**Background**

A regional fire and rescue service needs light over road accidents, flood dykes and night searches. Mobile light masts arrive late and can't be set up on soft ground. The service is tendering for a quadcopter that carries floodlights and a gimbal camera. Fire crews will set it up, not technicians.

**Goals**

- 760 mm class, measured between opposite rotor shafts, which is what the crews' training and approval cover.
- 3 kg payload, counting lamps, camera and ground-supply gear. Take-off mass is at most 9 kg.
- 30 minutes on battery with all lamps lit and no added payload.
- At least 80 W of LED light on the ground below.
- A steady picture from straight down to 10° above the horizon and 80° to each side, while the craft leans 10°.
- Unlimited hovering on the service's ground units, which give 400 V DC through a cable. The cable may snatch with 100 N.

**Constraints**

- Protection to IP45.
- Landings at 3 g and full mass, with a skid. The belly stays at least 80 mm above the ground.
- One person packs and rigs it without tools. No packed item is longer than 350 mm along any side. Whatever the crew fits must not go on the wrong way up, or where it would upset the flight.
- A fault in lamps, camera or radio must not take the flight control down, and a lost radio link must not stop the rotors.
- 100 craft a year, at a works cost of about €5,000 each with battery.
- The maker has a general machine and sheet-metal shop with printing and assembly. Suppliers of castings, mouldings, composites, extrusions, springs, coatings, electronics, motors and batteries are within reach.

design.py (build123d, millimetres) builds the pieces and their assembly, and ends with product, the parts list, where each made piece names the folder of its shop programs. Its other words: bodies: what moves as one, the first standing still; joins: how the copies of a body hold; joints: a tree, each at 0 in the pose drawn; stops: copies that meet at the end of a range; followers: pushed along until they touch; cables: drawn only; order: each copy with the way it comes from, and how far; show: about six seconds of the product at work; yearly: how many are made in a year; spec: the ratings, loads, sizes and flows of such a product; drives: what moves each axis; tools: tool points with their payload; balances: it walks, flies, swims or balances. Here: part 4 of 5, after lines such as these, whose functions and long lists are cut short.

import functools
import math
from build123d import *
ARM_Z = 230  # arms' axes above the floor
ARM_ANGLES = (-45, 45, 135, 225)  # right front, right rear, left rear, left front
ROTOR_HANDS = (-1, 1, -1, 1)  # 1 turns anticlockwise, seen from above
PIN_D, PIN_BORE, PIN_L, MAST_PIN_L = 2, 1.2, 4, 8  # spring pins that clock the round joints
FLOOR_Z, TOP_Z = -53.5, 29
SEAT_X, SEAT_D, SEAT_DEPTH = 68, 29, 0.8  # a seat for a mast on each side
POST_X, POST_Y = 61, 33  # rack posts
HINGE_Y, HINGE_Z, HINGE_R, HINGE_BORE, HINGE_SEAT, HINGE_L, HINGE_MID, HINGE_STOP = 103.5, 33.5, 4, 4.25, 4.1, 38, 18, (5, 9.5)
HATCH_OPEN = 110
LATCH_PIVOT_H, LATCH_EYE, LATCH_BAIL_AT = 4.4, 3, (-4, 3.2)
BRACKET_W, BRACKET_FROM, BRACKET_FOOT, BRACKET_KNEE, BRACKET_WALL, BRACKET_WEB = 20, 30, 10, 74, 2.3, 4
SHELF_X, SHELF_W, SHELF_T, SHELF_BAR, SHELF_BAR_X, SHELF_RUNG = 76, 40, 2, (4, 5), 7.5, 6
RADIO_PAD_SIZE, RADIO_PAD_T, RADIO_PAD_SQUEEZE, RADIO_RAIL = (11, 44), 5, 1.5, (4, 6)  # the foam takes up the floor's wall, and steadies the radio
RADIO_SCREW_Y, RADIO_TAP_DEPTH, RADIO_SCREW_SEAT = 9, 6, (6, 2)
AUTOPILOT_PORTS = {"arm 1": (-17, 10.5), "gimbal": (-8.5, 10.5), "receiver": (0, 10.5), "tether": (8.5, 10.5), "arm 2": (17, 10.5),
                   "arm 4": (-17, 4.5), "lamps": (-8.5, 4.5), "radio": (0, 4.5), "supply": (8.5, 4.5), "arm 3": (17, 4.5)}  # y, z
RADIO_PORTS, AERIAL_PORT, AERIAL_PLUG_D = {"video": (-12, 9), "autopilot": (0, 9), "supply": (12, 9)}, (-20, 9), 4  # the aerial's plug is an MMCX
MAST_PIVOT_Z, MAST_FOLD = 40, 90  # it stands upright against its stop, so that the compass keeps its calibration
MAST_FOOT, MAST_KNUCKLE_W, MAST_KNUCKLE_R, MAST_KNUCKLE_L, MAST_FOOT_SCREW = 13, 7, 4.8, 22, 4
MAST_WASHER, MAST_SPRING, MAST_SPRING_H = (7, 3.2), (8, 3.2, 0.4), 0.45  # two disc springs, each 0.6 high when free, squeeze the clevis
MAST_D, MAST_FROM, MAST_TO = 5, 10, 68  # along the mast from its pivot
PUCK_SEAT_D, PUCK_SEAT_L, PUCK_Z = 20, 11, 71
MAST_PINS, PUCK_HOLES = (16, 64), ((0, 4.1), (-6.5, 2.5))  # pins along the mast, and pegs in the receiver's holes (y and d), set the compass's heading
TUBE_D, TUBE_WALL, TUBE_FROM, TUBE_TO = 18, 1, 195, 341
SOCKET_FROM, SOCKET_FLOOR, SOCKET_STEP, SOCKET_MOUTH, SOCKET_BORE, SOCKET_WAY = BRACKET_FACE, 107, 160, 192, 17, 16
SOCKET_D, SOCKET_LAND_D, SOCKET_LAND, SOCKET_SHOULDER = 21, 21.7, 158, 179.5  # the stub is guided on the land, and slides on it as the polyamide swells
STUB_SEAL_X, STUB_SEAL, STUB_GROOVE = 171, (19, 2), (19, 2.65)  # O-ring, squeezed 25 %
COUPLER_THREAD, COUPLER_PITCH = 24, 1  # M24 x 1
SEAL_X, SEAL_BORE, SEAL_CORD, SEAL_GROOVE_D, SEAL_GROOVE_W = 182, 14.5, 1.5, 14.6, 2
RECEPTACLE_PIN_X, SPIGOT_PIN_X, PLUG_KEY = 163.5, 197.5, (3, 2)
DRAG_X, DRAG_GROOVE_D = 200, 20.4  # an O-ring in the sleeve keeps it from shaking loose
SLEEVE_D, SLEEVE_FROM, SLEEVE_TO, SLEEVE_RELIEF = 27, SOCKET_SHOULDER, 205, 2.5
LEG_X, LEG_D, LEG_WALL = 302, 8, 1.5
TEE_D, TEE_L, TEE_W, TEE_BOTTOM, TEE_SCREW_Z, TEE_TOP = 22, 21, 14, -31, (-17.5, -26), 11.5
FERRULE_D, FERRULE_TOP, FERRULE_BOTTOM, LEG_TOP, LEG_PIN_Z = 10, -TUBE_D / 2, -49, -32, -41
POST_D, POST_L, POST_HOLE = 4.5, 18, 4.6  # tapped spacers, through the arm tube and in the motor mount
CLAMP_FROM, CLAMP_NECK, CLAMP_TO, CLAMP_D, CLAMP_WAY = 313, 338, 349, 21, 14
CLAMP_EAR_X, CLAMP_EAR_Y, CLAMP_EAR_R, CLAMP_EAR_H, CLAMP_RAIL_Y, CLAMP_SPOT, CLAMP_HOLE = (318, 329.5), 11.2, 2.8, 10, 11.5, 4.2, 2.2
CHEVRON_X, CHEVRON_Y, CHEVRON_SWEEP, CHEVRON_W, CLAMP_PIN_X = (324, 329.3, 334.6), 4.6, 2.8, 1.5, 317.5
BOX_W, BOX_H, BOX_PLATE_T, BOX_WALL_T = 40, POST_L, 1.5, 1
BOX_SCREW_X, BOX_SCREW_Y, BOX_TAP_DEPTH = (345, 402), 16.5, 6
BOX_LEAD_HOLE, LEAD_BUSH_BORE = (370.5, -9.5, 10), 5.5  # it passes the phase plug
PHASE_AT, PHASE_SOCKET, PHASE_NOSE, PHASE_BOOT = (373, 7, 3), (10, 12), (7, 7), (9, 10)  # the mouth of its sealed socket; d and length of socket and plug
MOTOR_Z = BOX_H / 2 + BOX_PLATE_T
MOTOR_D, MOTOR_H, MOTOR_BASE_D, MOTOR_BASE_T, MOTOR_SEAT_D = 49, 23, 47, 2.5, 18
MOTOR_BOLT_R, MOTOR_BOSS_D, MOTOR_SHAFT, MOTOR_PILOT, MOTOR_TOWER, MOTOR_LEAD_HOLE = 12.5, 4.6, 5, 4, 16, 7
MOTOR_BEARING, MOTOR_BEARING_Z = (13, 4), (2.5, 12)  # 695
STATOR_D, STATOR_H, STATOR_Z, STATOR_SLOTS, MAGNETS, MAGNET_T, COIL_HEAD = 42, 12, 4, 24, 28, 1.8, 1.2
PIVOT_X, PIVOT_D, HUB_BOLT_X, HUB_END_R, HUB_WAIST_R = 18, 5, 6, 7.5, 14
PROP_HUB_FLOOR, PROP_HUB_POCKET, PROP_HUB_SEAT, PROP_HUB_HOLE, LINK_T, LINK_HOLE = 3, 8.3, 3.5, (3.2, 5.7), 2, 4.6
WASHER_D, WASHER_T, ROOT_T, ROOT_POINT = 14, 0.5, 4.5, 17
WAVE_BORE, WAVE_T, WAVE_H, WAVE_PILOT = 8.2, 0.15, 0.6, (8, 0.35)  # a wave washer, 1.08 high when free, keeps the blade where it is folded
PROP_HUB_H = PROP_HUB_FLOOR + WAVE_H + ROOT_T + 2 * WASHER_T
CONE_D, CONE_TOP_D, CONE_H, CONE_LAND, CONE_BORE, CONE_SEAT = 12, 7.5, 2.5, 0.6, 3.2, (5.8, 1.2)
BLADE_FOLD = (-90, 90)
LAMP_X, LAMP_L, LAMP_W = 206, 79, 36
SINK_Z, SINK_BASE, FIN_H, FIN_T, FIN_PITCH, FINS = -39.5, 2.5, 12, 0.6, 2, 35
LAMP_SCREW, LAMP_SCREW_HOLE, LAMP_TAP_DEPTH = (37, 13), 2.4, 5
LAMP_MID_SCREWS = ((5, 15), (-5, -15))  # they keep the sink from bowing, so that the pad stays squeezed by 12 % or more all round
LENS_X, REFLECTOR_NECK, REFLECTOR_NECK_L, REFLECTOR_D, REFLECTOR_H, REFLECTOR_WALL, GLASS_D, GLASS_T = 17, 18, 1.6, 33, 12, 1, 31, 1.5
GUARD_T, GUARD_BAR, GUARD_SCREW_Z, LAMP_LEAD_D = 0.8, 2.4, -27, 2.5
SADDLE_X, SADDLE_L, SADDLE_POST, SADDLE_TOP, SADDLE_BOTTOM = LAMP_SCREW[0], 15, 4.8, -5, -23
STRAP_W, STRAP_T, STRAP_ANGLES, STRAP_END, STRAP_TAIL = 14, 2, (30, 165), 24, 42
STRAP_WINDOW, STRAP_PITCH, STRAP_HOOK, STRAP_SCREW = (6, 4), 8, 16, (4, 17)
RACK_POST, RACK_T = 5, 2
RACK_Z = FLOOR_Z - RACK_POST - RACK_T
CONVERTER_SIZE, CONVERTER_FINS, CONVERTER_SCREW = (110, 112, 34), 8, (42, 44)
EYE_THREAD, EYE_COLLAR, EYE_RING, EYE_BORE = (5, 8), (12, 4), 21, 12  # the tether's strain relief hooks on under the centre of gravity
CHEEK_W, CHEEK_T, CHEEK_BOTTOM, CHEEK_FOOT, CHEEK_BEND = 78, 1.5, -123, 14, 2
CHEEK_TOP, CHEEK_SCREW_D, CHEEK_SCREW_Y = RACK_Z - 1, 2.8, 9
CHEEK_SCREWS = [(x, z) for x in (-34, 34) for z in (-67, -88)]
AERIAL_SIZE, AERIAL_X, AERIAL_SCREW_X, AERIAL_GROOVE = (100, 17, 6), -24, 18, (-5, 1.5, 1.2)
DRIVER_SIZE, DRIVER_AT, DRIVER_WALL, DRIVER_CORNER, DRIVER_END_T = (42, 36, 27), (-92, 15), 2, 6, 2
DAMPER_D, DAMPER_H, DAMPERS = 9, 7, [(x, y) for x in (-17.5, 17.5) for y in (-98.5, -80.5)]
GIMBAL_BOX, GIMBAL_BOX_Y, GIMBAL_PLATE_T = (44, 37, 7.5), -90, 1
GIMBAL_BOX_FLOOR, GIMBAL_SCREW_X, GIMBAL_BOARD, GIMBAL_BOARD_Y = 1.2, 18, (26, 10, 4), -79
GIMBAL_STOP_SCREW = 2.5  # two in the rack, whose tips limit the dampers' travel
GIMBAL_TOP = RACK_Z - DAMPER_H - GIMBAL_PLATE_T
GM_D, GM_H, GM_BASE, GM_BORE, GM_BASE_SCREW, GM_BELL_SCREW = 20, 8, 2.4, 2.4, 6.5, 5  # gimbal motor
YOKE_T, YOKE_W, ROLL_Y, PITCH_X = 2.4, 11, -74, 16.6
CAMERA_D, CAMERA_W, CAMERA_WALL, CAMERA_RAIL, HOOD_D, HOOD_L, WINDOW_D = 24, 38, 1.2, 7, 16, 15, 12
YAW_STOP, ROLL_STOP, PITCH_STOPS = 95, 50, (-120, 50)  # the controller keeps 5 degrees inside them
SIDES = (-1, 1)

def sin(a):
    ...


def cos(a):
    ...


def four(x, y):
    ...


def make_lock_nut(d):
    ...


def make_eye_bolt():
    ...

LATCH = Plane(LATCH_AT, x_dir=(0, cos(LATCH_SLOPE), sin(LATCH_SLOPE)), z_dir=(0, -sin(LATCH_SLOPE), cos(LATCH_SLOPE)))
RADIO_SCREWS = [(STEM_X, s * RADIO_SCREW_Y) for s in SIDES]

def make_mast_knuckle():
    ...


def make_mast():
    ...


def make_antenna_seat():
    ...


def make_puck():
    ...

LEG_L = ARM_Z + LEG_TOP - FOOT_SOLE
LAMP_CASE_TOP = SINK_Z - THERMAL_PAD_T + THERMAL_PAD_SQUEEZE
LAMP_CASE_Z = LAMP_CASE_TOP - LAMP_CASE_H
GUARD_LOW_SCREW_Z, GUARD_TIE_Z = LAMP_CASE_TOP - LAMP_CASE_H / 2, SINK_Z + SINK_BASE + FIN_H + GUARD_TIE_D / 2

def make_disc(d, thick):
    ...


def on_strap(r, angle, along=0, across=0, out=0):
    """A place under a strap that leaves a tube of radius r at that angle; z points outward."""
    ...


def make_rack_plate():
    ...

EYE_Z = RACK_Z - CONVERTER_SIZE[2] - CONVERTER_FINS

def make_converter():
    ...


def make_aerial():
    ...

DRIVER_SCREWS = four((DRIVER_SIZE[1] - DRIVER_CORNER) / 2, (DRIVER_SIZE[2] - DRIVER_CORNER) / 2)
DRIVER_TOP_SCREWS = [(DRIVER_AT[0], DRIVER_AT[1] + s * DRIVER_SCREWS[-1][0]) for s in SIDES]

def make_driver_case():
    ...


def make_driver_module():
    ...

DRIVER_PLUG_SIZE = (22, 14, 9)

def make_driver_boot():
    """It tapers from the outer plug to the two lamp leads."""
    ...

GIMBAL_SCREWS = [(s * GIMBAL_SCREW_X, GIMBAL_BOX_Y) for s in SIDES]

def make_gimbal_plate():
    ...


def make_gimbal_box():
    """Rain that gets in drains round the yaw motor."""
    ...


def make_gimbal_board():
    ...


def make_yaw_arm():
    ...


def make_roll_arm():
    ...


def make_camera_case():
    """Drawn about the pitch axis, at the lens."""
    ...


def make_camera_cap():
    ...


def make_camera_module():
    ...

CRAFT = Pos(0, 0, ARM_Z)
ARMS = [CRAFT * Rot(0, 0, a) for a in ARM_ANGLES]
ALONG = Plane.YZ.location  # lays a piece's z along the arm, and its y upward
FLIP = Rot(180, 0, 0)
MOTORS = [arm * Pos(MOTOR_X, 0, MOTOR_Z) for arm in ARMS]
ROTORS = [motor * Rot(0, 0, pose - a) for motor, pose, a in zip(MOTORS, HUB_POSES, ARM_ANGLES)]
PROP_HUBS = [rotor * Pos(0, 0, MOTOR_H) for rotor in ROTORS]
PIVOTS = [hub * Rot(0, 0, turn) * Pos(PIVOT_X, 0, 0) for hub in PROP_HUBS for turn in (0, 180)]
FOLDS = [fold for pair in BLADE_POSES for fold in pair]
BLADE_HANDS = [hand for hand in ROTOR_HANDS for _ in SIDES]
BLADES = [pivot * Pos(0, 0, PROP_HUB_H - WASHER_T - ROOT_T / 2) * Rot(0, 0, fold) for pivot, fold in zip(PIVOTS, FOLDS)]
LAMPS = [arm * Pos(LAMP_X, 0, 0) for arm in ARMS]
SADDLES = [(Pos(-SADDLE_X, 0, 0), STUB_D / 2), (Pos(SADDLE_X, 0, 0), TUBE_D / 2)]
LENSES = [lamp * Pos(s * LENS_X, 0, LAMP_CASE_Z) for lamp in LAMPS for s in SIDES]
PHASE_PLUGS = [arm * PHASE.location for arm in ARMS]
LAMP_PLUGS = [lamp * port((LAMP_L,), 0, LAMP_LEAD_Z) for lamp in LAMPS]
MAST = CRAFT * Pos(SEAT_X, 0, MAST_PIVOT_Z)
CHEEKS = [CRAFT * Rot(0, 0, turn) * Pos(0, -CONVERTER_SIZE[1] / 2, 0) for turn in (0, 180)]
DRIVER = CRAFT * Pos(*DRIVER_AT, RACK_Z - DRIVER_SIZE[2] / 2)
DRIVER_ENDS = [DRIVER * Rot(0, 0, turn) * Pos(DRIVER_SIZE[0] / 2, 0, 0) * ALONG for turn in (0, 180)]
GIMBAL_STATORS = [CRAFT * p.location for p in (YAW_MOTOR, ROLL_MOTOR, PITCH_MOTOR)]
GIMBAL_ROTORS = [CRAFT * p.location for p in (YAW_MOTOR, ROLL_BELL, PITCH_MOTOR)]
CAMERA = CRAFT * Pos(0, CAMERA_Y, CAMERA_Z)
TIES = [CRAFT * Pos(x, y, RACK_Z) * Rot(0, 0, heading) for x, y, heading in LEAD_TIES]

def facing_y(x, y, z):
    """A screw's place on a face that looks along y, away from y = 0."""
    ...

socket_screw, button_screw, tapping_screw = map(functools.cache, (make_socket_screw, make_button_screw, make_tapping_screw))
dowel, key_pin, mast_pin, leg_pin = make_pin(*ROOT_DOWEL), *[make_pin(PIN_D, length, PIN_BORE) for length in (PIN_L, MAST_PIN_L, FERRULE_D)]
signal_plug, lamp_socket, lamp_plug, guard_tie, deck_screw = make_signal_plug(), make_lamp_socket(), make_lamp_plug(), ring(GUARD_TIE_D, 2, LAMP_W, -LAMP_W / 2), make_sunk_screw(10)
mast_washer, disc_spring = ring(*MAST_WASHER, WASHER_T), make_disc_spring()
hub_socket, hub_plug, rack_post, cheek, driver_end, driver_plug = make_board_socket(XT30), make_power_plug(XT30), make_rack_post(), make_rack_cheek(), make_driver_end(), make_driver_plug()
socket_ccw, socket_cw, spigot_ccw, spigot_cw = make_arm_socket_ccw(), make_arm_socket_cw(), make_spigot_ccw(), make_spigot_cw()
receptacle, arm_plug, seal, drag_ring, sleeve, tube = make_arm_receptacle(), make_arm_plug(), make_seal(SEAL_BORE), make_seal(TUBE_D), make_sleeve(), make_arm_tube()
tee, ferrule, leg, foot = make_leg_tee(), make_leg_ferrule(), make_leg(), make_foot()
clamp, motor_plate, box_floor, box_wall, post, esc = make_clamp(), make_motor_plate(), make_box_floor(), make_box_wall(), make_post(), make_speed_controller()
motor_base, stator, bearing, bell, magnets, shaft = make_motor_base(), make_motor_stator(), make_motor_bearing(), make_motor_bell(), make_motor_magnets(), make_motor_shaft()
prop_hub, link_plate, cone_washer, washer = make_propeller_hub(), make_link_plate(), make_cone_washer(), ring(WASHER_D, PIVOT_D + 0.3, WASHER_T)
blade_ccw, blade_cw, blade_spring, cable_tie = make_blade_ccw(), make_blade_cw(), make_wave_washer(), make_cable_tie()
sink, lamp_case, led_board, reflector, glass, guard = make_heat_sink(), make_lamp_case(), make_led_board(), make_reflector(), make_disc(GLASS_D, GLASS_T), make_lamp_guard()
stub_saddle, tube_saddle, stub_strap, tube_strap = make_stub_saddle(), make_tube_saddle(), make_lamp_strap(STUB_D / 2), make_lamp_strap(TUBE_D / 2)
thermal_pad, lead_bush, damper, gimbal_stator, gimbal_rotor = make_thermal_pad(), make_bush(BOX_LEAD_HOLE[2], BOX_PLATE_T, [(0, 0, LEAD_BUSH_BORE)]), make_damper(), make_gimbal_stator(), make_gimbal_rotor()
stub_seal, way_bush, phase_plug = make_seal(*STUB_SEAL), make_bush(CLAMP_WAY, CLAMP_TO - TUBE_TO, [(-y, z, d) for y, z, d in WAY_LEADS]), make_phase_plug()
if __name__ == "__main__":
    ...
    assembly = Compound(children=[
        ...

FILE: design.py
        *[MAST * facing_y(0, s * MAST_FOOT / 2, 0) * mast_washer for s in SIDES],  # Mast washer
        *[MAST * facing_y(0, -MAST_FOOT / 2 - WASHER_T - MAST_SPRING_H, 0) * side * disc_spring for side in (FLIP, Location())],  # Mast spring
        MAST * facing_y(0, -MAST_FOOT / 2 - WASHER_T - 2 * MAST_SPRING_H, 0) * socket_screw(3, 20),  # Mast bolt-1
        MAST * facing_y(0, MAST_FOOT / 2 + WASHER_T, 0) * make_lock_nut(3),  # Mast nut-1
        MAST * make_mast_knuckle(),  # Mast knuckle-1
        MAST * Pos(0, 0, MAST_FROM) * make_mast(),  # Mast-1
        MAST * make_antenna_seat(),  # Antenna seat-1
        *[MAST * facing_y(0, -MAST_PIN_L / 2, z) * FLIP * mast_pin for z in MAST_PINS],  # Mast pin
        MAST * Pos(0, 0, PUCK_Z) * make_puck(),  # Satellite receiver-1

        *[arm * ALONG * socket_ccw for arm, hand in zip(ARMS, ROTOR_HANDS) if hand > 0],  # Arm socket CCW
        *[arm * ALONG * socket_cw for arm, hand in zip(ARMS, ROTOR_HANDS) if hand < 0],  # Arm socket CW
        *[arm * Pos(STUB_SEAL_X, 0, 0) * ALONG * stub_seal for arm in ARMS],  # Stub seal
        *[arm * ALONG * receptacle for arm in ARMS],  # Arm receptacle
        *[arm * ALONG * spigot_ccw for arm, hand in zip(ARMS, ROTOR_HANDS) if hand > 0],  # Spigot CCW
        *[arm * ALONG * spigot_cw for arm, hand in zip(ARMS, ROTOR_HANDS) if hand < 0],  # Spigot CW
        *[arm * Pos(x, 0, d / 2 - PIN_L - 0.2) * key_pin for arm in ARMS for x, d in ((RECEPTACLE_PIN_X, SOCKET_D), (SPIGOT_PIN_X, TUBE_D), (CLAMP_PIN_X, CLAMP_D))],  # Key pin
        *[arm * ALONG * arm_plug for arm in ARMS],  # Arm plug
        *[arm * Pos(SEAL_X, 0, 0) * ALONG * seal for arm in ARMS],  # Arm seal
        *[arm * ALONG * sleeve for arm in ARMS],  # Sleeve
        *[arm * Pos(DRAG_X, 0, 0) * ALONG * drag_ring for arm in ARMS],  # Sleeve ring
        *[arm * ALONG * tube for arm in ARMS],  # Arm tube
        *[arm * Pos(LEG_X, 0, 0) * tee for arm in ARMS],  # Leg tee
        *[arm * Pos(LEG_X, 0, 0) * ferrule for arm in ARMS],  # Leg ferrule
        *[arm * Pos(LEG_X, 0, 0) * post for arm in ARMS],  # Leg post
        *[arm * Pos(LEG_X, 0, TEE_TOP) * socket_screw(2.5, 6) for arm in ARMS],  # Tee screw
        *[arm * facing_y(LEG_X, s * TEE_W / 2, z) * button_screw(2.5, 6) for arm in ARMS for s in SIDES for z in TEE_SCREW_Z],  # Leg screw
        *[arm * Pos(LEG_X, 0, LEG_TOP - LEG_L) * leg for arm in ARMS],  # Leg
        *[arm * facing_y(LEG_X, -FERRULE_D / 2, LEG_PIN_Z) * FLIP * leg_pin for arm in ARMS],  # Leg pin
        *[arm * Pos(LEG_X, 0, -ARM_Z) * foot for arm in ARMS],  # Foot

        *[arm * clamp for arm in ARMS],  # Clamp
        *[arm * Pos(x, s * CLAMP_EAR_Y, CLAMP_EAR_H / 2) * socket_screw(2, 10) for arm in ARMS for x in CLAMP_EAR_X for s in SIDES],  # Pinch screw
        *[arm * Pos(0, 0, BOX_H / 2) * motor_plate for arm in ARMS],  # Motor plate
        *[arm * Pos(*BOX_LEAD_HOLE[:2], BOX_H / 2) * lead_bush for arm in ARMS],  # Lead bush
        *[arm * Pos(0, 0, -MOTOR_Z) * box_floor for arm in ARMS],  # Box floor
        *[arm * box_wall for arm in ARMS],  # Box wall
        *[arm * Pos(BOX_SCREW_X[1], s * BOX_SCREW_Y, 0) * post for arm in ARMS for s in SIDES],  # Box post
        *[arm * side * Pos(x, s * BOX_SCREW_Y, MOTOR_Z) * socket_screw(2.5, 6) for arm in ARMS for side in (Location(), FLIP) for x in BOX_SCREW_X for s in SIDES],  # Box screw
        *[arm * Pos(CLAMP_TO, 0, 0) * Rot(0, 0, 180) * ALONG * way_bush for arm in ARMS],  # Way bush
        *[arm * esc for arm in ARMS],  # Speed controller
        *[place * phase_plug for place in PHASE_PLUGS],  # Phase plug
        *[motor * motor_base for motor in MOTORS],  # Motor base
        *[motor * stator for motor in MOTORS],  # Motor stator
        *[motor * Pos(0, 0, z) * bearing for motor in MOTORS for z in MOTOR_BEARING_Z],  # Motor bearing
        *[rotor * bell for rotor in ROTORS],  # Motor bell
        *[rotor * magnets for rotor in ROTORS],  # Motor magnets
        *[rotor * shaft for rotor in ROTORS],  # Motor shaft
        *[motor * Rot(0, 0, 90 * k) * Pos(MOTOR_BOLT_R, 0, -BOX_PLATE_T) * FLIP * button_screw(3, 5) for motor in MOTORS for k in range(4)],  # Motor screw
        *[hub * prop_hub for hub in PROP_HUBS],  # Propeller hub
        *[hub * Pos(s * HUB_BOLT_X, 0, PROP_HUB_SEAT) * socket_screw(3, 8) for hub in PROP_HUBS for s in SIDES],  # Propeller screw
        *[pivot * Pos(0, 0, z) * washer for pivot in PIVOTS for z in (PROP_HUB_FLOOR + WAVE_H, PROP_HUB_H - WASHER_T)],  # Blade washer
        *[pivot * Pos(0, 0, PROP_HUB_FLOOR) * blade_spring for pivot in PIVOTS],  # Blade spring
        *[place * blade_ccw for place, hand in zip(BLADES, BLADE_HANDS) if hand > 0],  # Blade CCW
        *[place * blade_cw for place, hand in zip(BLADES, BLADE_HANDS) if hand < 0],  # Blade CW
        *[hub * Pos(0, 0, PROP_HUB_H) * link_plate for hub in PROP_HUBS],  # Link plate
        *[pivot * Pos(0, 0, PROP_HUB_H + LINK_T) * cone_washer for pivot in PIVOTS],  # Cone washer
        *[pivot * Pos(0, 0, PROP_HUB_H + LINK_T + CONE_SEAT[1]) * socket_screw(3, 12) for pivot in PIVOTS],  # Pivot screw

        *[lamp * Pos(0, 0, SINK_Z) * sink for lamp in LAMPS],  # Heat sink
        *[lamp * Pos(0, 0, SINK_Z) * thermal_pad for lamp in LAMPS],  # Thermal pad
        *[lamp * Pos(0, 0, LAMP_CASE_TOP) * FLIP * led_board for lamp in LAMPS],  # LED board
        *[lamp * Pos(0, 0, LAMP_CASE_TOP) * lamp_case for lamp in LAMPS],  # Lamp case
        *[place * lamp_socket for place in LAMP_PLUGS],  # Lamp socket
        *[place * lamp_plug for place in LAMP_PLUGS],  # Lamp plug
        *[lens * reflector for lens in LENSES],  # Reflector
        *[lens * Pos(0, 0, -REFLECTOR_H) * glass for lens in LENSES],  # Lamp glass
        *[lamp * Pos(x, y, LAMP_CASE_Z) * FLIP * tapping_screw(13) for lamp in LAMPS for x, y in four(*LAMP_SCREW)],  # Lamp screw
        *[lamp * Pos(x, y, LAMP_CASE_Z) * FLIP * socket_screw(2, 8) for lamp in LAMPS for x, y in LAMP_MID_SCREWS],  # Lamp middle screw
        *[lamp * Rot(0, 0, turn) * Pos(0, -LAMP_W / 2, 0) * Plane.XZ.location * guard for lamp in LAMPS for turn in (0, 180)],  # Lamp guard
        *[lamp * facing_y(x, y, GUARD_SCREW_Z - 1) * tapping_screw(6.5) for lamp in LAMPS for x, y in four(SADDLE_X, LAMP_W / 2 + GUARD_T)],  # Guard screw
        *[lamp * Pos(0, 0, GUARD_TIE_Z) * Plane.XZ.location * guard_tie for lamp in LAMPS],  # Guard tie
        *[lamp * facing_y(0, s * (LAMP_W / 2 + GUARD_T), z) * socket_screw(2, 4) for lamp in LAMPS for z in (GUARD_LOW_SCREW_Z, GUARD_TIE_Z) for s in SIDES],  # Guard middle screw
        *[lamp * SADDLES[0][0] * stub_saddle for lamp in LAMPS],  # Stub saddle
        *[lamp * SADDLES[1][0] * tube_saddle for lamp in LAMPS],  # Tube saddle
        *[lamp * SADDLES[0][0] * stub_strap for lamp in LAMPS],  # Stub strap
        *[lamp * SADDLES[1][0] * tube_strap for lamp in LAMPS],  # Tube strap
        *[lamp * place * on_strap(r, STRAP_ANGLES[1], -STRAP_SCREW[1], s * STRAP_SCREW[0], STRAP_T) * tapping_screw(6.5) for lamp in LAMPS for place, r in SADDLES for s in SIDES],  # Strap screw

        *[CRAFT * Pos(x, y, FLOOR_Z) * rack_post for x, y in four(POST_X, POST_Y)],  # Rack post
        CRAFT * Pos(0, 0, RACK_Z) * make_rack_plate(),  # Rack plate-1
        *[place * cable_tie for place in TIES],  # Cable tie
        *[CRAFT * Pos(x, y, RACK_Z) * FLIP * button_screw(3, 5) for x, y in four(POST_X, POST_Y)],  # Rack screw
        CRAFT * make_converter(),  # Tether converter-1
        CRAFT * Pos(0, 0, EYE_Z) * FLIP * make_eye_bolt(),  # Tether eye-1
        *[CRAFT * Pos(x, y, RACK_Z + RACK_T) * button_screw(3, 6) for x, y in four(*CONVERTER_SCREW)],  # Converter screw
        *[place * cheek for place in CHEEKS],  # Rack cheek
        *[place * facing_y(x, -CHEEK_T, z) * button_screw(2.5, 6) for place in CHEEKS for x, z in CHEEK_SCREWS],  # Cheek screw
        CRAFT * make_aerial(),  # Video aerial-1
        *[CHEEKS[0] * Pos(s * AERIAL_SCREW_X, CHEEK_SCREW_Y, CHEEK_BOTTOM + CHEEK_T) * button_screw(2.5, 6) for s in SIDES],  # Aerial screw
        DRIVER * make_driver_case(),  # Driver case-1
        DRIVER * Pos(0, 0, DRIVER_WALL - DRIVER_SIZE[2] / 2) * make_driver_module(),  # Lamp driver-1
        *[end * driver_end for end in DRIVER_ENDS],  # Driver end
        *[end * Pos(0, 0, DRIVER_END_T) * driver_plug for end in DRIVER_ENDS],  # Driver plug
        DRIVER_ENDS[1] * Pos(0, 0, DRIVER_END_T + DRIVER_PLUG_SIZE[2]) * make_driver_boot(),  # Driver boot-1
        *[end * Pos(y, z, DRIVER_END_T) * button_screw(2.5, 6) for end in DRIVER_ENDS for y, z in DRIVER_SCREWS],  # Driver end screw
        *[CRAFT * Pos(x, y, RACK_Z + RACK_T) * button_screw(2.5, 6) for x, y in DRIVER_TOP_SCREWS],  # Driver screw

        *[CRAFT * Pos(x, y, RACK_Z - DAMPER_H) * damper for x, y in DAMPERS],  # Damper
        *[CRAFT * Pos(x, y, RACK_Z + RACK_T) * button_screw(GIMBAL_STOP_SCREW, 5) for x, y in GIMBAL_SCREWS],  # Gimbal stop screw
        CRAFT * Pos(0, 0, GIMBAL_TOP) * make_gimbal_plate(),  # Gimbal plate-1
        CRAFT * Pos(0, 0, GIMBAL_TOP) * make_gimbal_box(),  # Gimbal box-1
        *[CRAFT * Pos(x, y, GIMBAL_TOP + GIMBAL_PLATE_T) * tapping_screw(6.5) for x, y in GIMBAL_SCREWS],  # Gimbal box screw
        CRAFT * Pos(0, GIMBAL_BOARD_Y, GIMBAL_TOP - GIMBAL_BOX[2] + GIMBAL_BOX_FLOOR) * make_gimbal_board(),  # Gimbal controller-1
        *[place * gimbal_stator for place in GIMBAL_STATORS],  # Gimbal stator
        *[place * gimbal_rotor for place in GIMBAL_ROTORS],  # Gimbal rotor
        *[GIMBAL_STATORS[0] * Pos(s * GM_BASE_SCREW, 0, -GIMBAL_PLATE_T) * FLIP * socket_screw(1.6, 3) for s in SIDES],  # Gimbal short screw
        *[GIMBAL_ROTORS[2] * Pos(s * GM_BELL_SCREW, 0, GM_H + CAMERA_WALL) * socket_screw(1.6, 3) for s in SIDES],  # Gimbal short screw
        *[place * Pos(s * GM_BELL_SCREW, 0, GM_H + YOKE_T) * socket_screw(1.6, 4) for place in GIMBAL_ROTORS[:2] for s in SIDES],  # Gimbal screw
        *[place * Pos(s * GM_BASE_SCREW, 0, -YOKE_T) * FLIP * socket_screw(1.6, 4) for place in GIMBAL_STATORS[1:] for s in SIDES],  # Gimbal screw
        CRAFT * make_yaw_arm(),  # Yaw arm-1
        CRAFT * make_roll_arm(),  # Roll arm-1
        CAMERA * make_camera_case(),  # Camera case-1
        CAMERA * make_camera_cap(),  # Camera cap-1
        CAMERA * Plane.XZ.location * make_camera_module(),  # Camera module-1
        CAMERA * Plane.XZ.offset(HOOD_L - 1.5).location * make_disc(WINDOW_D, 1),  # Camera window-1
    ])

# ================================================================ product
ARM_NUMBERS = range(1, 5)

BLADE_COPIES = [f"Blade {'CCW' if hand > 0 else 'CW'}-{BLADE_HANDS[:k + 1].count(hand)}" for k, hand in enumerate(BLADE_HANDS)]
SOCKETS, SPIGOTS = ([f"{name} {'CCW' if hand > 0 else 'CW'}-{ROTOR_HANDS[:k + 1].count(hand)}" for k, hand in enumerate(ROTOR_HANDS)] for name in ("Arm socket", "Spigot"))
ABOVE, BELOW = [0, 0, 1], [0, 0, -1]


def copies(name, count, lot=1):
    """The names of one lot of so many copies; an arm's number is its lot."""
    return [f"{name}-{(lot - 1) * count + k + 1}" for k in range(count)]


def point(place, x=0, y=0, z=0):
    return [round(v, 3) for v in (place * Pos(x, y, z)).position]


def way(place, x, y, z):
    return [round(v, 5) for v in (place * Pos(x, y, z)).position - place.position]


def thread(d, pitch, start, end, male=False):
    return {"male": male, "d": d, "pitch": pitch, "from": list(start), "to": list(end)}


def made(folder, material, finish, **more):
    return {"folder": folder, "material": material, "finish": finish, **more}


def bought(name, material, finish, grams, **more):
    return {"bought": name, "material": material, "finish": finish, "grams": grams, **more}


def screw(name, finish="stainless steel"):
    return {"bought": name, "finish": finish}


def spring_pin(length, finish="blackened steel"):
    return bought(f"slotted spring pin ISO 8752 {PIN_D} x {length}", "stainless spring steel 301", finish, round(0.016 * length, 2))


def put(names, direction, travel=40):
    return {"put": [names] if isinstance(names, str) else names, "from": direction, "travel": travel}


def cable(d, finish, *corners):
    """A cable along straight runs between corners (body, point), with bends of four diameters' radius."""
    points = [Vector(p) for _, p in corners]
    runs = [b - a for a, b in zip(points, points[1:])]
    wanted = [0, *(max(2, 4 * d * math.tan(math.radians(a.get_angle(b)) / 2)) for a, b in zip(runs, runs[1:])), 0]
    room = [min(1, 0.98 * run.length / (a + b + 1e-9)) for run, a, b in zip(runs, wanted, wanted[1:])]
    through = [(corners[0][0], points[0], runs[0])]
    for k in range(1, len(points) - 1):
        back = wanted[k] * min(room[k - 1], room[k])
        if (points[k] - runs[k - 1].normalized() * back - through[-1][1]).length > 1:
            through.append((corners[k][0], points[k] - runs[k - 1].normalized() * back, runs[k - 1]))
        through.append((corners[k][0], points[k] + runs[k].normalized() * back, runs[k]))
    if (points[-1] - through[-1][1]).length < 1:
        through.pop()
    through.append((corners[-1][0], points[-1], runs[-1]))
    return {"d": d, "finish": finish, "through": [[body, [round(v, 2) for v in p], [round(v, 3) for v in run.normalized()]] for body, p, run in through]}


def on(place, *points, body="frame"):
    return [(body, point(place, *p)) for p in points]


ALU, ALU_HARD, ALU_SHEET, BLACK, DARK, WHITE = "aluminium 6061-T6", "aluminium 7075-T6", "aluminium 5052-H32", "black anodised", "black plastic", "white paint"
BLACK_SCREW = "black stainless steel"
MOTOR = "brushless outrunner motor 4212, 240 KV, 12S, 25 A, two bearings 695, vents 0.8 mm high"
GIMBAL_MOTOR = "hollow-shaft gimbal motor 1503, 12 V, 0.02 N m, with bearings and magnetic encoder"
DRAW_LATCH = "toggle latch 30 x 13, wire bail, stainless, 150 N"
COUPLER_THREADS = (COUPLER_THREAD, COUPLER_PITCH)
SOCKET_THREADS = [thread(*COUPLER_THREADS, (0, 0, SOCKET_MOUTH), (0, 0, SOCKET_SHOULDER), True)]
DAMPER = bought("hollow silicone damper ball 9 x 7 for 4.5 mm holes, 30 Shore A, 0.3 N/mm", "silicone", "black rubber", 0.2)
POST = bought("round aluminium spacer M2.5 x 18, threaded, outside 4.5", ALU, BLACK, 0.6, threads=[thread(2.5, 0.45, (0, 0, POST_L / 2), (0, 0, -POST_L / 2))])

# Screws that go into metal without a lock nut are set with medium thread locker. Polyamide is primed before it is bonded.
# The centre frame is bonded with epoxy as well as screwed, and cures with its sockets in the stubs, which locate it. It is not bonded to the shell.
# The radio's sink, its two screws and the key pins are set in elastic sealant.
# Blades are paired by weight to 0.02 g, and each propeller is balanced on a mandrel before it is fitted.
pieces = {
    "Shell": made("shell", "PA6", WHITE, inside="dark grey plastic"),
    "Hatch rim": made("hatch_rim", "PA12", WHITE),
    "Hatch gasket": made("hatch_gasket", "foam", "black foam"),
    "Lid": made("lid", "PA12", WHITE),
    "Hinge bolt": screw("ISO4762 M4x45"),
    "Hinge nut": screw("ISO10511 M4"),
    "Latch backing": made("latch_backing", "PA12", DARK),
    "Latch pad": made("latch_pad", "PA12", WHITE),
    "Latch base": bought(DRAW_LATCH, "stainless steel 304", "stainless steel", 1.2),
    "Latch lever": bought(DRAW_LATCH, "stainless steel 304", "stainless steel", 1.6),
    "Latch bail": bought(DRAW_LATCH, "stainless steel 304", "stainless steel", 0.5),
    "Keeper": bought("catch plate for toggle latch 30, long hook, stainless, 150 N", "stainless steel 304", "stainless steel", 1.4),
    "Latch screw": screw("TAPPING 2.2x9.5"),
    "Keeper screw": screw("TAPPING 2.2x6.5"),
    "Belly grommet": bought("split sealing grommet 18 x 2.5 for ten cables", "rubber", "black rubber", 1.5),
    "Mast grommet": bought("split sealing grommet 10 x 2.5", "rubber", "white rubber", 0.6),
    "Vent": bought("push-in membrane vent for an 8 mm hole, watertight", "rubber", "black rubber", 0.3),
    "Nose patch": bought("self-adhesive coated fabric, orange, weatherproof, cut to 72 x 47 x 0.3", "fabric", "#e08a28 fabric", 1.2, flexible=True),
    "Side frame": made("side_frame", "PA12", "dark grey plastic"),
    "Hub frame": made("hub_frame", "PA12", "dark grey plastic"),
    "Insert": {"bought": "INSERT M3x4"},
    "Frame bed": bought("filled epoxy resin, cast in place as a shim", "epoxy resin", "grey plastic", 0.15),
    "Roof screw": screw("ISO7380 M3x10"),
    "Hub board": made("hub_board", "FR4", "green"),
    "Hub screw": screw("TAPPING 2.2x6.5"),
    "Hub socket": bought("XT30UPB-F upright board socket, 30 A peak", "PA6", "yellow plastic", 1.2),
    "Hub plug": bought("XT30 keyed plug, 30 A peak", "PA6", "yellow plastic", 1.2),
    "Tether socket": bought("XT60 upright board socket, 30 A", "PA6", "yellow plastic", 3.4),
    "Tether plug": bought("XT60 keyed plug, 30 A", "PA6", "yellow plastic", 3.2),
    "Tray damper": DAMPER,
    "Controller tray": made("controller_tray", ALU, "silver anodised"),
    "Foam pad": made("foam_pad", "foam", "black foam"),
    "Flight controller": bought("flight controller with inertial sensors and barometer, 5 V 2.5 W", ALU, "silver anodised", 42),
    "Radio pad": made("radio_pad", "foam", "black foam"),
    "Radio": bought("control and video radio 2.4 GHz, 12 V 5 W, cooled through its base", ALU, "silver anodised", 55,
                    threads=[thread(3, 0.5, (x - SHELF_X, y, 0), (x - SHELF_X, y, RADIO_TAP_DEPTH)) for x, y in RADIO_SCREWS]),
    "Radio sink": made("radio_sink", ALU, BLACK),
    "Radio screw": screw("ISO4762 M3x30"),
    "Signal plug": bought("JST GH keyed plug with latch, 1 A", "PA6", "white plastic", 0.1),
    "Aerial plug": bought("MMCX plug, 50 ohm", "brass C360", "gold", 0.5),
    "Keel": made("keel", ALU, "silver anodised"),
    "Standoff": {"bought": "STANDOFF M3x10"},
    "Arm bracket": made("arm_bracket", ALU, "silver anodised"),
    "Root screw": screw("ISO4762 M4x20"),
    "Root dowel": screw("ISO2338 2.5x8"),
    "Deck": made("deck", ALU_SHEET, BLACK),
    "Deck screw": screw("ISO10642 M3x10"),
    "Battery stop": made("battery_stop", "PA12", DARK),
    "Stop screw": screw("ISO7380 M3x6"),
    "Battery pad": made("battery_pad", "foam", "black foam"),
    "Battery": bought("lithium battery 600 Wh, 44.4 V, 13500 mAh: two 6S blocks in series, with 100 A fuse, protection and thermistor", "lithium cells", "dark blue plastic", 2200),
    "Lifting loop": bought("webbing handle 20 x 275 with bonded ends", "fabric", "red fabric", 4, flexible=True),
    "Battery strap": bought("hook-and-loop strap 25 x 400", "fabric", "black fabric", 8, flexible=True),
    "Battery socket": bought("XT90-S anti-spark panel socket, 90 A", "PA6", "yellow plastic", 9),
    "Socket screw": screw("TAPPING 2.2x6.5"),
    "Battery plug": bought("XT90 keyed plug, 90 A", "PA6", "yellow plastic", 8),
    "Mast backing": made("mast_backing", "PA12", DARK),
    "Mast plate": made("mast_plate", ALU, WHITE),
    "Mast plate screw": screw("TAPPING 2.2x9.5"),
    "Mast foot": made("mast_foot", "PA12", DARK),
    "Mast foot screw": screw("TAPPING 2.2x6.5"),
    "Mast spring": bought("disc spring 8 x 3.2 x 0.4, stainless, 180 N", "stainless steel 301", "stainless steel", 0.13, flexible=True),
    "Mast bolt": screw("ISO4762 M3x20"),
    "Mast washer": screw("ISO7089 M3"),
    "Mast nut": screw("ISO10511 M3"),
    "Mast knuckle": made("mast_knuckle", "PA12", DARK),
    "Mast": made("mast", ALU, BLACK),
    "Antenna seat": made("antenna_seat", "PA12", DARK),
    "Mast pin": spring_pin(MAST_PIN_L),
    "Satellite receiver": bought("satellite receiver with compass, 5 V 0.5 W", "ABS", DARK, 36),
    "Arm socket CCW": made("arm_socket_ccw", ALU, BLACK, threads=SOCKET_THREADS),
    "Arm socket CW": made("arm_socket_cw", ALU, BLACK, threads=SOCKET_THREADS),
    "Stub seal": {"bought": "ORING 19x2"},
    "Arm receptacle": bought("round keyed blind-mate connector, 2 x 30 A and signal pair, floating socket", "PA6", DARK, 4),
    "Spigot CCW": made("spigot_ccw", ALU, BLACK),
    "Spigot CW": made("spigot_cw", ALU, BLACK),
    "Key pin": spring_pin(PIN_L),
    "Arm plug": bought("round keyed blind-mate connector, 2 x 30 A and signal pair, plug with potted back", "PA6", DARK, 4),
    "Arm seal": {"bought": "ORING 14.5x1.5"},
    "Sleeve ring": {"bought": "ORING 18x1.5"},
    "Sleeve": made("sleeve", ALU, BLACK, threads=[thread(*COUPLER_THREADS, (0, 0, SLEEVE_FROM), (0, 0, TUBE_FROM - SLEEVE_RELIEF))]),
    "Arm tube": made("arm_tube", ALU, BLACK),
    "Leg tee": made("leg_tee", "PA12", DARK),
    "Leg ferrule": made("leg_ferrule", ALU_HARD, BLACK),
    "Leg post": POST,
    "Tee screw": screw("ISO4762 M2.5x6"),
    "Leg screw": screw("ISO7380 M2.5x6"),
    "Leg": made("leg", ALU_HARD, BLACK),
    "Leg pin": spring_pin(FERRULE_D, "stainless steel"),
    "Foot": made("foot", "rubber EPDM", "black rubber"),
    "Clamp": made("clamp", ALU, BLACK),
    "Pinch screw": screw("ISO4762 M2x10"),
    "Motor plate": made("motor_plate", ALU, BLACK),
    "Lead bush": bought("split rubber cable bush for a 10 mm hole, bore 5.5", "rubber", "black rubber", 0.3),
    "Box floor": made("box_floor", ALU, BLACK),
    "Box wall": made("box_wall", ALU_SHEET, "dark grey anodised"),
    "Box post": POST,
    "Box screw": screw("ISO4762 M2.5x6"),
    "Way bush": bought("split sealing bush 14 x 8 for three cables", "rubber", "black rubber", 1.6),
    "Speed controller": bought("potted brushless speed controller, 12S, 40 A, IP67, with flying leads and sealed phase socket", ALU, "red anodised", 28),
    "Phase plug": bought("sealed keyed plug, 3 poles, 30 A peak, IP67", "PA6", DARK, 2),
    "Motor base": bought(MOTOR, ALU, BLACK, 16, threads=[thread(3, 0.5, (MOTOR_BOLT_R * cos(a), MOTOR_BOLT_R * sin(a), 0), (MOTOR_BOLT_R * cos(a), MOTOR_BOLT_R * sin(a), STATOR_Z)) for a in range(0, 360, 90)]),
    "Motor stator": bought(MOTOR, "copper on silicon steel", "copper", 95),
    "Motor bearing": bought(MOTOR, "bearing steel 100Cr6", "steel", 2.4),
    "Motor bell": bought(MOTOR, "aluminium and steel", "#2c3034 anodised", 32, threads=[thread(3, 0.5, (s * HUB_BOLT_X, 0, MOTOR_H), (s * HUB_BOLT_X, 0, MOTOR_H - 5.4)) for s in SIDES]),
    "Motor magnets": bought(MOTOR, "neodymium", "nickel", 19),
    "Motor shaft": bought(MOTOR, "stainless steel 420", "steel", 4),
    "Motor screw": screw("ISO7380 M3x5"),
    "Propeller hub": made("propeller_hub", ALU_HARD, "silver anodised"),
    "Propeller screw": screw("ISO4762 M3x8", BLACK_SCREW),
    "Blade washer": bought("acetal shim 5.3 x 14 x 0.5", "POM", "white plastic", 0.1),
    "Blade spring": bought("wave spring washer 8 x 14 x 0.15, for 8 mm shaft, 25 N", "stainless steel 301", "stainless steel", 0.12, flexible=True),
    "Blade CCW": made("blade_ccw", "PA6-GF30", "#22262a plastic"),
    "Blade CW": made("blade_cw", "PA6-GF30", "#22262a plastic"),
    "Link plate": made("link_plate", ALU_HARD, "silver anodised"),
    "Cone washer": made("cone_washer", ALU, "silver anodised"),
    "Pivot screw": screw("ISO4762 M3x12"),
    "Heat sink": made("heat_sink", "aluminium 6063-T6", "grey anodised"),
    "Thermal pad": bought("thermal pad 3 W/mK, adhesive on one side, cut to 79 x 36 x 0.5", "silicone", "grey rubber", 3),
    "LED board": made("led_board", "FR4", "white"),
    "Lamp case": made("lamp_case", ALU, "grey anodised"),
    "Lamp socket": bought("flat sealed socket with pigtail, 4 poles, 2 A", "PA6", DARK, 0.4),
    "Lamp plug": bought("flat sealed keyed plug, 4 poles, 2 A", "PA6", DARK, 0.3),
    "Reflector": made("reflector", ALU, "polished aluminium"),
    "Lamp glass": bought("toughened glass disc 31 x 1.5", "glass", "clear", 2.8),
    "Lamp screw": screw("TAPPING 2.2x13"),
    "Lamp middle screw": screw("ISO4762 M2x8"),
    "Lamp guard": made("lamp_guard", ALU_SHEET, "dark grey anodised"),
    "Guard screw": screw("TAPPING 2.2x6.5"),
    "Guard tie": bought("round aluminium spacer M2 x 36, threaded, outside 3.5", ALU, BLACK, 0.7, threads=[thread(2, 0.4, (0, 0, LAMP_W / 2), (0, 0, -LAMP_W / 2))]),
    "Guard middle screw": screw("ISO4762 M2x4"),
    "Stub saddle": made("stub_saddle", "PA12", DARK),
    "Tube saddle": made("tube_saddle", "PA12", DARK),
    "Stub strap": bought("rubber ladder strap 14 x 95", "rubber EPDM", "black rubber", 2.6, flexible=True),
    "Tube strap": bought("rubber ladder strap 14 x 87", "rubber EPDM", "black rubber", 2.4, flexible=True),
    "Strap screw": screw("TAPPING 2.2x6.5", BLACK_SCREW),
    "Rack post": bought("hexagon standoff M3 x 5, stud 6", "brass C360", "nickel", 1.2, threads=[thread(3, 0.5, (0, 0, 0), (0, 0, 6), True), thread(3, 0.5, (0, 0, -RACK_POST), (0, 0, -1.5))]),
    "Rack plate": made("rack_plate", ALU, BLACK),
    "Cable tie": bought("cable tie 2.5 x 100, cut off", "PA6", DARK, 0.1, flexible=True),
    "Rack screw": screw("ISO7380 M3x5"),
    "Tether converter": bought("fan-cooled tether converter, 400 V to 50 V, 1500 W, with fuses, diode switch and status output", ALU, BLACK, 480,
                               threads=[thread(3, 0.5, (x, y, RACK_Z), (x, y, RACK_Z - 6)) for x, y in four(*CONVERTER_SCREW)] + [thread(EYE_THREAD[0], 0.8, (0, 0, EYE_Z), (0, 0, EYE_Z + EYE_THREAD[1] + 2))]
                               + [thread(2.5, 0.45, (x, s * CONVERTER_SIZE[1] / 2, z), (x, s * (CONVERTER_SIZE[1] / 2 - 6), z)) for x, z in CHEEK_SCREWS for s in SIDES]),
    "Tether eye": bought("eye bolt M5, 40 kg, stainless A2", "stainless steel 304", "stainless steel", 10, threads=[thread(EYE_THREAD[0], 0.8, (0, 0, 0), (0, 0, -EYE_THREAD[1]), True)]),
    "Converter screw": screw("ISO7380 M3x6"),
    "Rack cheek": made("rack_cheek", ALU_SHEET, BLACK),
    "Cheek screw": screw("ISO7380 M2.5x6", BLACK_SCREW),
    "Video aerial": bought("flat aerial 2.4 GHz, 100 x 17", "ABS", "#2e3d38 plastic", 11,
                           threads=[thread(2.5, 0.45, (s * AERIAL_SCREW_X, CHEEK_SCREW_Y - CONVERTER_SIZE[1] / 2, CHEEK_BOTTOM), (s * AERIAL_SCREW_X, CHEEK_SCREW_Y - CONVERTER_SIZE[1] / 2, CHEEK_BOTTOM - 5.4)) for s in SIDES]),
    "Aerial screw": screw("ISO7380 M2.5x6", BLACK_SCREW),
    "Driver case": made("driver_case", "aluminium 6063-T6", "grey anodised"),
    "Lamp driver": bought("potted LED driver, 36 to 60 V in, 4 x 24 V 1 A out, with switch input and thermistor fold-back", "epoxy", DARK, 26),
    "Driver end": made("driver_end", ALU, "silver anodised"),
    "Driver plug": bought("keyed right-angle panel connector, 12 poles, 5 A", "PA6", DARK, 5),
    "Driver boot": bought("tapered strain relief boot for two cables", "rubber", "black rubber", 1.4),
    "Driver end screw": screw("ISO7380 M2.5x6"),
    "Driver screw": screw("ISO7380 M2.5x6"),
    "Damper": DAMPER,
    "Gimbal stop screw": screw("ISO7380 M2.5x5", BLACK_SCREW),
    "Gimbal plate": made("gimbal_plate", "phenolic laminate", DARK),
    "Gimbal box": made("gimbal_box", "PA12", DARK),
    "Gimbal box screw": screw("TAPPING 2.2x6.5", BLACK_SCREW),
    "Gimbal controller": bought("potted three-axis gimbal controller, IP67, 12 V 3 W", "epoxy", DARK, 3),
    "Gimbal stator": bought(GIMBAL_MOTOR, "aluminium, steel and copper", BLACK, 6, threads=[thread(1.6, 0.35, (s * GM_BASE_SCREW, 0, 0), (s * GM_BASE_SCREW, 0, GM_BASE)) for s in SIDES]),
    "Gimbal rotor": bought(GIMBAL_MOTOR, "aluminium and neodymium", BLACK, 5, threads=[thread(1.6, 0.35, (s * GM_BELL_SCREW, 0, GM_H), (s * GM_BELL_SCREW, 0, GM_H - 2.4)) for s in SIDES]),
    "Gimbal short screw": screw("ISO4762 M1.6x3", BLACK_SCREW),
    "Gimbal screw": screw("ISO4762 M1.6x4", BLACK_SCREW),
    "Yaw arm": made("yaw_arm", "PA12", DARK),
    "Roll arm": made("roll_arm", "PA12", DARK),
    "Camera case": made("camera_case", "PA12", DARK),
    "Camera cap": made("camera_cap", "PA12", DARK),
    "Camera module": bought("camera module 1080p with lens and inertial sensor, 1 W", "FR4", DARK, 4),
    "Camera window": bought("coated glass disc 12 x 1", "glass", "clear", 0.3),
}

# The arms unplug once their lamps are off and their sleeves undone; they are listed with the frame
bodies = {
    "frame": ["Shell-1"],
    **{f"rotor {n}": [f"{name}-{n}" for name in ("Motor bell", "Motor magnets", "Motor shaft", "Propeller hub", "Link plate")]
       + copies("Propeller screw", 2, n) + copies("Blade washer", 4, n) + copies("Blade spring", 2, n) + copies("Cone washer", 2, n) + copies("Pivot screw", 2, n) for n in ARM_NUMBERS},
    **{f"blade {k + 1}": [name] for k, name in enumerate(BLADE_COPIES)},
    "lid": ["Lid-1", "Hatch gasket-1", "Hinge bolt-1", "Hinge nut-1", "Keeper-1", *copies("Keeper screw", 2)],
    "latch lever": ["Latch lever-1"],
    "latch bail": ["Latch bail-1"],
    "mast": ["Mast knuckle-1", "Mast-1", "Antenna seat-1", "Satellite receiver-1", *copies("Mast pin", 2)],
    "yaw arm": ["Gimbal rotor-1", "Yaw arm-1", "Gimbal stator-2", *copies("Gimbal screw", 2, 1), *copies("Gimbal screw", 2, 3)],
    "roll arm": ["Gimbal rotor-2", "Roll arm-1", "Gimbal stator-3", *copies("Gimbal screw", 2, 2), *copies("Gimbal screw", 2, 4)],
    "camera": ["Gimbal rotor-3", "Camera case-1", "Camera cap-1", "Camera module-1", "Camera window-1", *copies("Gimbal short screw", 2, 2)],
}

SIGNAL_PLUGS = copies("Signal plug", len(AUTOPILOT_PORTS) + len(RADIO_PORTS))

joins = [
    ["Hatch rim-1", "Shell-1", "glue"], ["Hatch gasket-1", "Lid-1", "glue"], ["Latch backing-1", "Shell-1", "glue"], ["Latch pad-1", "Shell-1", "glue"],
    ["Nose patch-1", "Shell-1", "glue"], ["Belly grommet-1", "Shell-1", "snap"], ["Mast grommet-1", "Shell-1", "snap"], ["Vent-1", "Shell-1", "snap"],
    *[[name, plate, "snap"] for name in copies("Damper", 4) for plate in ("Gimbal plate-1", "Rack plate-1")],
    *[[name, plate, "snap"] for name in copies("Tray damper", 4) for plate in ("Controller tray-1", "Side frame-1")],
    *[[name, "Shell-1", "glue"] for name in copies("Rack post", 4)],  # bedded in sealant, they stay in when the rack comes off
    *[[name, "Rack plate-1", "tie"] for name in copies("Cable tie", len(TIES))],
    *[[name, frame, "press"] for n, frame in ((1, "Side frame-1"), (2, "Hub frame-1")) for name in copies("Insert", 4, n)],
    ["Side frame-1", "Shell-1", "glue"], ["Hub frame-1", "Shell-1", "glue"], *[[name, face, "glue"] for n, frame in ((1, "Side frame-1"), (2, "Hub frame-1")) for name in copies("Frame bed", 2, n) for face in (frame, "Shell-1")],
    ["Foam pad-1", "Controller tray-1", "glue"], ["Flight controller-1", "Foam pad-1", "glue"], ["Radio pad-1", "Side frame-1", "glue"], ["Radio-1", "Radio pad-1", "glue"], ["Radio sink-1", "Shell-1", "glue"],
    ["Tether socket-1", "Hub board-1", "solder"], ["Tether plug-1", "Tether socket-1", "press"], ["Aerial plug-1", "Radio-1", "press"],
    *[[name, case, "press"] for name, case in zip(SIGNAL_PLUGS, ["Flight controller-1"] * len(AUTOPILOT_PORTS) + ["Radio-1"] * len(RADIO_PORTS))],
    *[[name, "Keel-1", "press"] for name in copies("Standoff", 8)], *[[name, plate, "glue"] for name in copies("Arm bracket", 4) for plate in ("Keel-1", "Deck-1")],
    ["Battery pad-1", "Battery-1", "glue"], ["Lifting loop-1", "Battery-1", "glue"], ["Battery plug-1", "Battery socket-1", "press"], ["Battery strap-1", "Battery-1", "tie"], ["Battery strap-1", "Deck-1", "tie"],
    *[[name, seat, "press"] for name, outer in zip(copies("Mast pin", 2), ("Mast knuckle-1", "Antenna seat-1")) for seat in (outer, "Mast-1")],
    ["Mast backing-1", "Shell-1", "glue"], ["Mast-1", "Mast knuckle-1", "glue"], ["Antenna seat-1", "Mast-1", "glue"], ["Satellite receiver-1", "Antenna seat-1", "glue"],
    ["Lamp driver-1", "Driver case-1", "glue"], ["Driver plug-1", "Driver end-1", "glue"], ["Driver plug-2", "Driver end-2", "glue"], ["Driver boot-1", "Driver plug-2", "glue"],
    ["Gimbal controller-1", "Gimbal box-1", "glue"], ["Camera module-1", "Camera case-1", "glue"], ["Camera cap-1", "Camera case-1", "glue"], ["Camera window-1", "Camera case-1", "glue"],
]
for n in ARM_NUMBERS:
    joins += [[f"{a}-{n}", f"{b}-{n}", how] for a, b, how in (
        ("Hub plug", "Hub socket", "press"), ("Phase plug", "Speed controller", "press"), ("Leg tee", "Arm tube", "glue"), ("Leg", "Leg ferrule", "glue"), ("Leg pin", "Leg ferrule", "press"), ("Foot", "Leg", "press"),
        ("Lead bush", "Motor plate", "press"), ("Speed controller", "Box floor", "glue"), ("Thermal pad", "Heat sink", "glue"), ("Lamp socket", "Lamp case", "glue"), ("Lamp plug", "Lamp socket", "press"), ("Tube strap", "Arm tube", "tie"))]
    socket, spigot, clamp = SOCKETS[n - 1], SPIGOTS[n - 1], f"Clamp-{n}"
    joins += [[f"Hub socket-{n}", "Hub board-1", "solder"], [f"Arm receptacle-{n}", socket, "glue"], [f"Arm plug-{n}", spigot, "glue"], [spigot, f"Arm tube-{n}", "glue"],
              [f"Stub seal-{n}", socket, "press"], [f"Stub seal-{n}", "Shell-1", "press"], [f"Way bush-{n}", clamp, "press"], [clamp, f"Arm tube-{n}", "clamp"], [f"Stub strap-{n}", "Shell-1", "tie"]]
    joins += [[pin, holder, "press"] for pin, holder in zip(copies("Root dowel", 2, n) + copies("Key pin", 3, n), (socket, socket, socket, spigot, clamp))]
    for cup, pane in zip(copies("Reflector", 2, n), copies("Lamp glass", 2, n)):
        joins += [[cup, f"Lamp case-{n}", "glue"], [pane, cup, "glue"]]

joints = [
    *[{"name": f"rotor {n}", "type": "hinge", "on": "frame", "moves": f"rotor {n}", "at": point(motor), "axis": ABOVE} for n, motor in zip(ARM_NUMBERS, MOTORS)],
    *[{"name": f"blade {k + 1}", "type": "hinge", "on": f"rotor {k // 2 + 1}", "moves": f"blade {k + 1}", "at": point(place), "axis": ABOVE,
       "range": sorted(hand * end - fold for end in BLADE_FOLD), "holds_by": [f"Blade washer-{2 * k + 1}", BLADE_COPIES[k]]} for k, (place, fold, hand) in enumerate(zip(BLADES, FOLDS, BLADE_HANDS))],
    # The gasket keeps the shut lever past its dead centre. Opened, the lever slides the bail up the keeper, and a finger flips it clear
    {"name": "latch", "type": "hinge", "on": "frame", "moves": "latch lever", "at": point(CRAFT * LATCH.location, 0, 0, LATCH_PIVOT_H), "axis": [-1, 0, 0], "range": [0, 130], "holds_by": "hand"},
    {"name": "bail", "type": "hinge", "on": "latch lever", "moves": "latch bail", "at": point(CRAFT * LATCH.location, LATCH_BAIL_AT[0], 0, LATCH_BAIL_AT[1]), "axis": [1, 0, 0], "range": [0, 150], "slack": True},
    {"name": "hatch", "type": "hinge", "on": "frame", "moves": "lid", "at": point(CRAFT, 0, HINGE_Y, HINGE_Z), "axis": [-1, 0, 0], "range": [0, HATCH_OPEN], "after": {"latch": 90, "bail": 150, "mast": 60}, "holds_by": "hand"},
    {"name": "mast", "type": "hinge", "on": "frame", "moves": "mast", "at": point(MAST), "axis": [0, 1, 0], "range": [0, MAST_FOLD], "holds_by": ["Mast knuckle-1", "Mast foot-1"]},
    {"name": "gimbal yaw", "type": "hinge", "on": "frame", "moves": "yaw arm", "at": point(GIMBAL_STATORS[0]), "axis": ABOVE, "range": [-YAW_STOP, YAW_STOP]},
    {"name": "gimbal roll", "type": "hinge", "on": "yaw arm", "moves": "roll arm", "at": point(GIMBAL_STATORS[1]), "axis": [0, -1, 0], "range": [-ROLL_STOP, ROLL_STOP]},
    {"name": "gimbal pitch", "type": "hinge", "on": "roll arm", "moves": "camera", "at": point(CAMERA), "axis": [-1, 0, 0], "range": list(PITCH_STOPS)},
]

# 240 KV gives 0.04 N m an ampere: 0.5 N m at 13 A and 0.9 N m at 23 A. The propeller lifts 22 N, its share of 9 kg, at 5500 rpm and 0.44 N m, and 40 N at 7400 rpm and 0.8 N m
drives = [
    *[{"joint": f"rotor {n}", "by": [f"Motor stator-{n}", f"Motor bell-{n}"], "rated": 0.5, "peak": 0.9, "speed": 7400 * 6} for n in ARM_NUMBERS],
    *[{"joint": f"gimbal {name}", "by": [f"Gimbal stator-{n}", f"Gimbal rotor-{n}"], "rated": 0.012, "peak": 0.02, "speed": 90} for n, name in enumerate(("yaw", "roll", "pitch"), 1)],
]


def socket_steps(n):
    outer, inner = way(ARMS[n - 1], 1, 0, 0), way(ARMS[n - 1], -1, 0, 0)
    return [{"group": f"socket {n}", "steps": [{"put": [SOCKETS[n - 1]]}, put(copies("Root dowel", 2, n), inner), put(copies("Key pin", 3, n)[0], ABOVE), put(f"Arm receptacle-{n}", outer), put(f"Stub seal-{n}", inner, 90)]},
            put(f"@socket {n}", outer, 100), {"put": copies("Root screw", 2, n), "path": [way(ARMS[n - 1], -45, 0, 0), [0, 0, 60]]}]


def into_bay(names, side):
    """A plug comes down through the hatch and goes sideways into its socket."""
    return {"put": names, "path": [[-40 * side, 0, 0], [0, 0, 80]]}


def arm_steps(n):
    """The controller's leads go through bush and tube, and the arm plug is soldered on last. The motor is plugged in while its plate is held over the box."""
    arm = ARMS[n - 1]
    outer, inner, sides = way(arm, 1, 0, 0), way(arm, -1, 0, 0), [way(arm, 0, s, 0) for s in SIDES]
    box_screws, leg_screws, pins = copies("Box screw", 8, n), copies("Leg screw", 4, n), copies("Key pin", 3, n)
    motor = [f"Motor {part}-{n}" for part in ("base", "stator", "bell", "magnets", "shaft")] + copies("Motor bearing", 2, n)
    return [
        {"group": f"motor {n}", "steps": [{"put": motor}, put(f"Motor plate-{n}", BELOW), put([f"Lead bush-{n}", *copies("Motor screw", 4, n)], BELOW)]},
        {"group": f"sleeve {n}", "steps": [{"put": [f"Sleeve-{n}"]}, put(f"Sleeve ring-{n}", outer)]},
        {"group": f"arm {n}", "steps": [
            {"put": [SPIGOTS[n - 1]]}, put(f"Arm seal-{n}", inner), put(f"Arm tube-{n}", outer), put(pins[1], ABOVE), put(f"@sleeve {n}", outer, 180),
            put(f"Leg tee-{n}", outer, 70), put(f"Leg post-{n}", BELOW, 60), put(f"Tee screw-{n}", ABOVE), put(f"Leg ferrule-{n}", BELOW), put(leg_screws[:2], sides[0]), put(leg_screws[2:], sides[1]),
            put(f"Leg-{n}", BELOW), put(f"Leg pin-{n}", sides[0]), put(f"Foot-{n}", BELOW), put(f"Clamp-{n}", outer), put(pins[2], ABOVE), put(copies("Pinch screw", 4, n), ABOVE),
            put(f"Box floor-{n}", BELOW), put(box_screws[4:6], BELOW), put(copies("Box post", 2, n), ABOVE), put(box_screws[6:], BELOW),
            {"put": [f"Way bush-{n}"], "path": [way(arm, 12, 0, 0), [0, 0, 40]]}, put(f"Speed controller-{n}", ABOVE), put(f"Arm plug-{n}", inner), put(f"Box wall-{n}", ABOVE),
            {"put": [f"Phase plug-{n}"], "path": [way(arm, PHASE_NOSE[1] + 1, 0, 0), [0, 0, 40]]}, put(f"@motor {n}", ABOVE), put(box_screws[:4], ABOVE)]},
        put(f"@arm {n}", outer, 60),
    ]


def lamp_steps(n):
    lamp = LAMPS[n - 1]
    sides, guard_screws = [way(lamp, 0, s, 0) for s in SIDES], copies("Guard screw", 4, n)
    steps = [{"put": [f"Lamp case-{n}"]}, put([f"Lamp socket-{n}", f"LED board-{n}"], ABOVE), put(f"@sink {n}", ABOVE), put([f"Stub saddle-{n}", f"Tube saddle-{n}"], ABOVE), put(copies("Lamp screw", 4, n) + copies("Lamp middle screw", 2, n), BELOW),
             put(copies("Reflector", 2, n), BELOW), put(copies("Lamp glass", 2, n), BELOW), put(f"Guard tie-{n}", ABOVE)]
    for k, side in enumerate(sides):
        steps += [put(copies("Lamp guard", 2, n)[k], side), put(guard_screws[k::2] + copies("Guard middle screw", 4, n)[k::2], side)]
    return [{"group": f"sink {n}", "steps": [{"put": [f"Heat sink-{n}"]}, put(f"Thermal pad-{n}", BELOW)]},
            {"group": f"lamp {n}", "steps": steps}, put(f"@lamp {n}", BELOW), {"put": [f"Stub strap-{n}", f"Tube strap-{n}"], "in_place": "wound"},
            put(copies("Strap screw", 4, n), way(lamp, 0, cos(STRAP_ANGLES[1]), sin(STRAP_ANGLES[1])), 20), put(f"Lamp plug-{n}", way(lamp, -1, 0, 0), 15)]


def propeller_steps(n):
    washers = copies("Blade washer", 4, n)
    return [put(names, ABOVE) for names in (f"Propeller hub-{n}", copies("Propeller screw", 2, n), copies("Blade spring", 2, n), washers[::2], BLADE_COPIES[2 * n - 2:2 * n],
                                            washers[1::2], f"Link plate-{n}", copies("Cone washer", 2, n), copies("Pivot screw", 2, n))]


def gimbal_motor(n):
    return [f"Gimbal stator-{n}", f"Gimbal rotor-{n}"]


LEFT, RIGHT, FRONT, BACK = [-1, 0, 0], [1, 0, 0], [0, -1, 0], [0, 1, 0]
order = [
    {"put": ["Shell-1"]},
    put(["Belly grommet-1", "Vent-1"], BELOW), put("Mast grommet-1", ABOVE), put("Nose patch-1", FRONT),
    {"put": ["Latch backing-1"], "path": [way(LATCH.location, 0, 0, -6), [0, 40, 0], [0, 0, 60]]},
    {"put": ["Mast backing-1"], "path": [[0, 0, -5], [-SEAT_X, 0, 0], [0, 0, 60]]},
    {"group": "side frame", "steps": [{"put": ["Side frame-1"]}, put(copies("Insert", 4, 1)[::2], ABOVE), put(copies("Insert", 4, 1)[1::2], BELOW),
                                      *[{"put": [name], "path": [[0, 0, RADIO_PAD_SQUEEZE + 0.2], [50, 0, 0]]} for name in ("Radio pad-1", "Radio-1")],
                                      put(copies("Tray damper", 4), ABOVE), put("Controller tray-1", ABOVE), put("Foam pad-1", ABOVE), put("Flight controller-1", ABOVE)]},
    {"group": "hub", "steps": [{"put": ["Hub board-1"]}, put([*copies("Hub socket", 4), "Tether socket-1"], RIGHT)]},
    {"group": "hub frame", "steps": [{"put": ["Hub frame-1"]}, put(copies("Insert", 4, 2)[::2], ABOVE), put(copies("Insert", 4, 2)[1::2], BELOW),
                                     {"put": ["@hub"], "path": [[4, 0, 0], [0, 0, 70]]}, put(copies("Hub screw", 4), RIGHT, 15)]},
    {"put": ["@side frame"], "path": [[-SHELF_X, 0, 0], [0, 0, 100]]}, {"put": ["@hub frame"], "path": [[SHELF_X, 0, 0], [0, 0, 100]]},
    put(copies("Rack post", 4), BELOW), {"put": copies("Frame bed", 4), "in_place": "poured"}, put(copies("Roof screw", 4), ABOVE),
    put("Radio sink-1", BELOW), put(copies("Radio screw", 2), BELOW, 50),
    {"group": "keel", "steps": [{"put": ["Keel-1"]}, put(copies("Standoff", 8), BELOW)]},
    put("@keel", ABOVE, 100),
    *[{"put": [f"Arm bracket-{n}"], "path": [[0, 0, BRACKET_FOOT + 0.5], [math.copysign(35, -cos(a)), 0, 0], [0, 0, 100]]} for n, a in zip(ARM_NUMBERS, ARM_ANGLES)],
    *[step for n in ARM_NUMBERS for step in socket_steps(n)],
    {"group": "deck", "steps": [{"put": ["Deck-1"]}, put("Battery stop-1", ABOVE), put(copies("Stop screw", 2), ABOVE)]},
    put("@deck", ABOVE, 100), put(copies("Deck screw", 8), ABOVE, 80), put("Battery socket-1", ABOVE, 60), put(copies("Socket screw", 2), ABOVE),
    put("Hatch rim-1", ABOVE),
    into_bay(copies("Hub plug", 4), -1), into_bay(["Tether plug-1"], -1), into_bay([*SIGNAL_PLUGS, "Aerial plug-1"], 1),
    {"group": "mast base", "steps": [{"put": ["Mast plate-1"]}, put("Mast foot-1", ABOVE), put(copies("Mast foot screw", 2), BELOW)]},
    put("@mast base", ABOVE), put(copies("Mast plate screw", 4), ABOVE),
    {"group": "mast", "steps": [{"put": ["Mast knuckle-1"]}, put("Mast-1", ABOVE), put("Antenna seat-1", ABOVE), put(copies("Mast pin", 2), FRONT), put("Satellite receiver-1", ABOVE)]},
    *[step for n in ARM_NUMBERS for step in arm_steps(n)],
    {"group": "camera", "steps": [{"put": ["Camera case-1"]}, put(gimbal_motor(3), RIGHT), put(copies("Gimbal short screw", 2, 2), LEFT), put("Camera module-1", LEFT), put("Camera cap-1", LEFT), put("Camera window-1", FRONT)]},
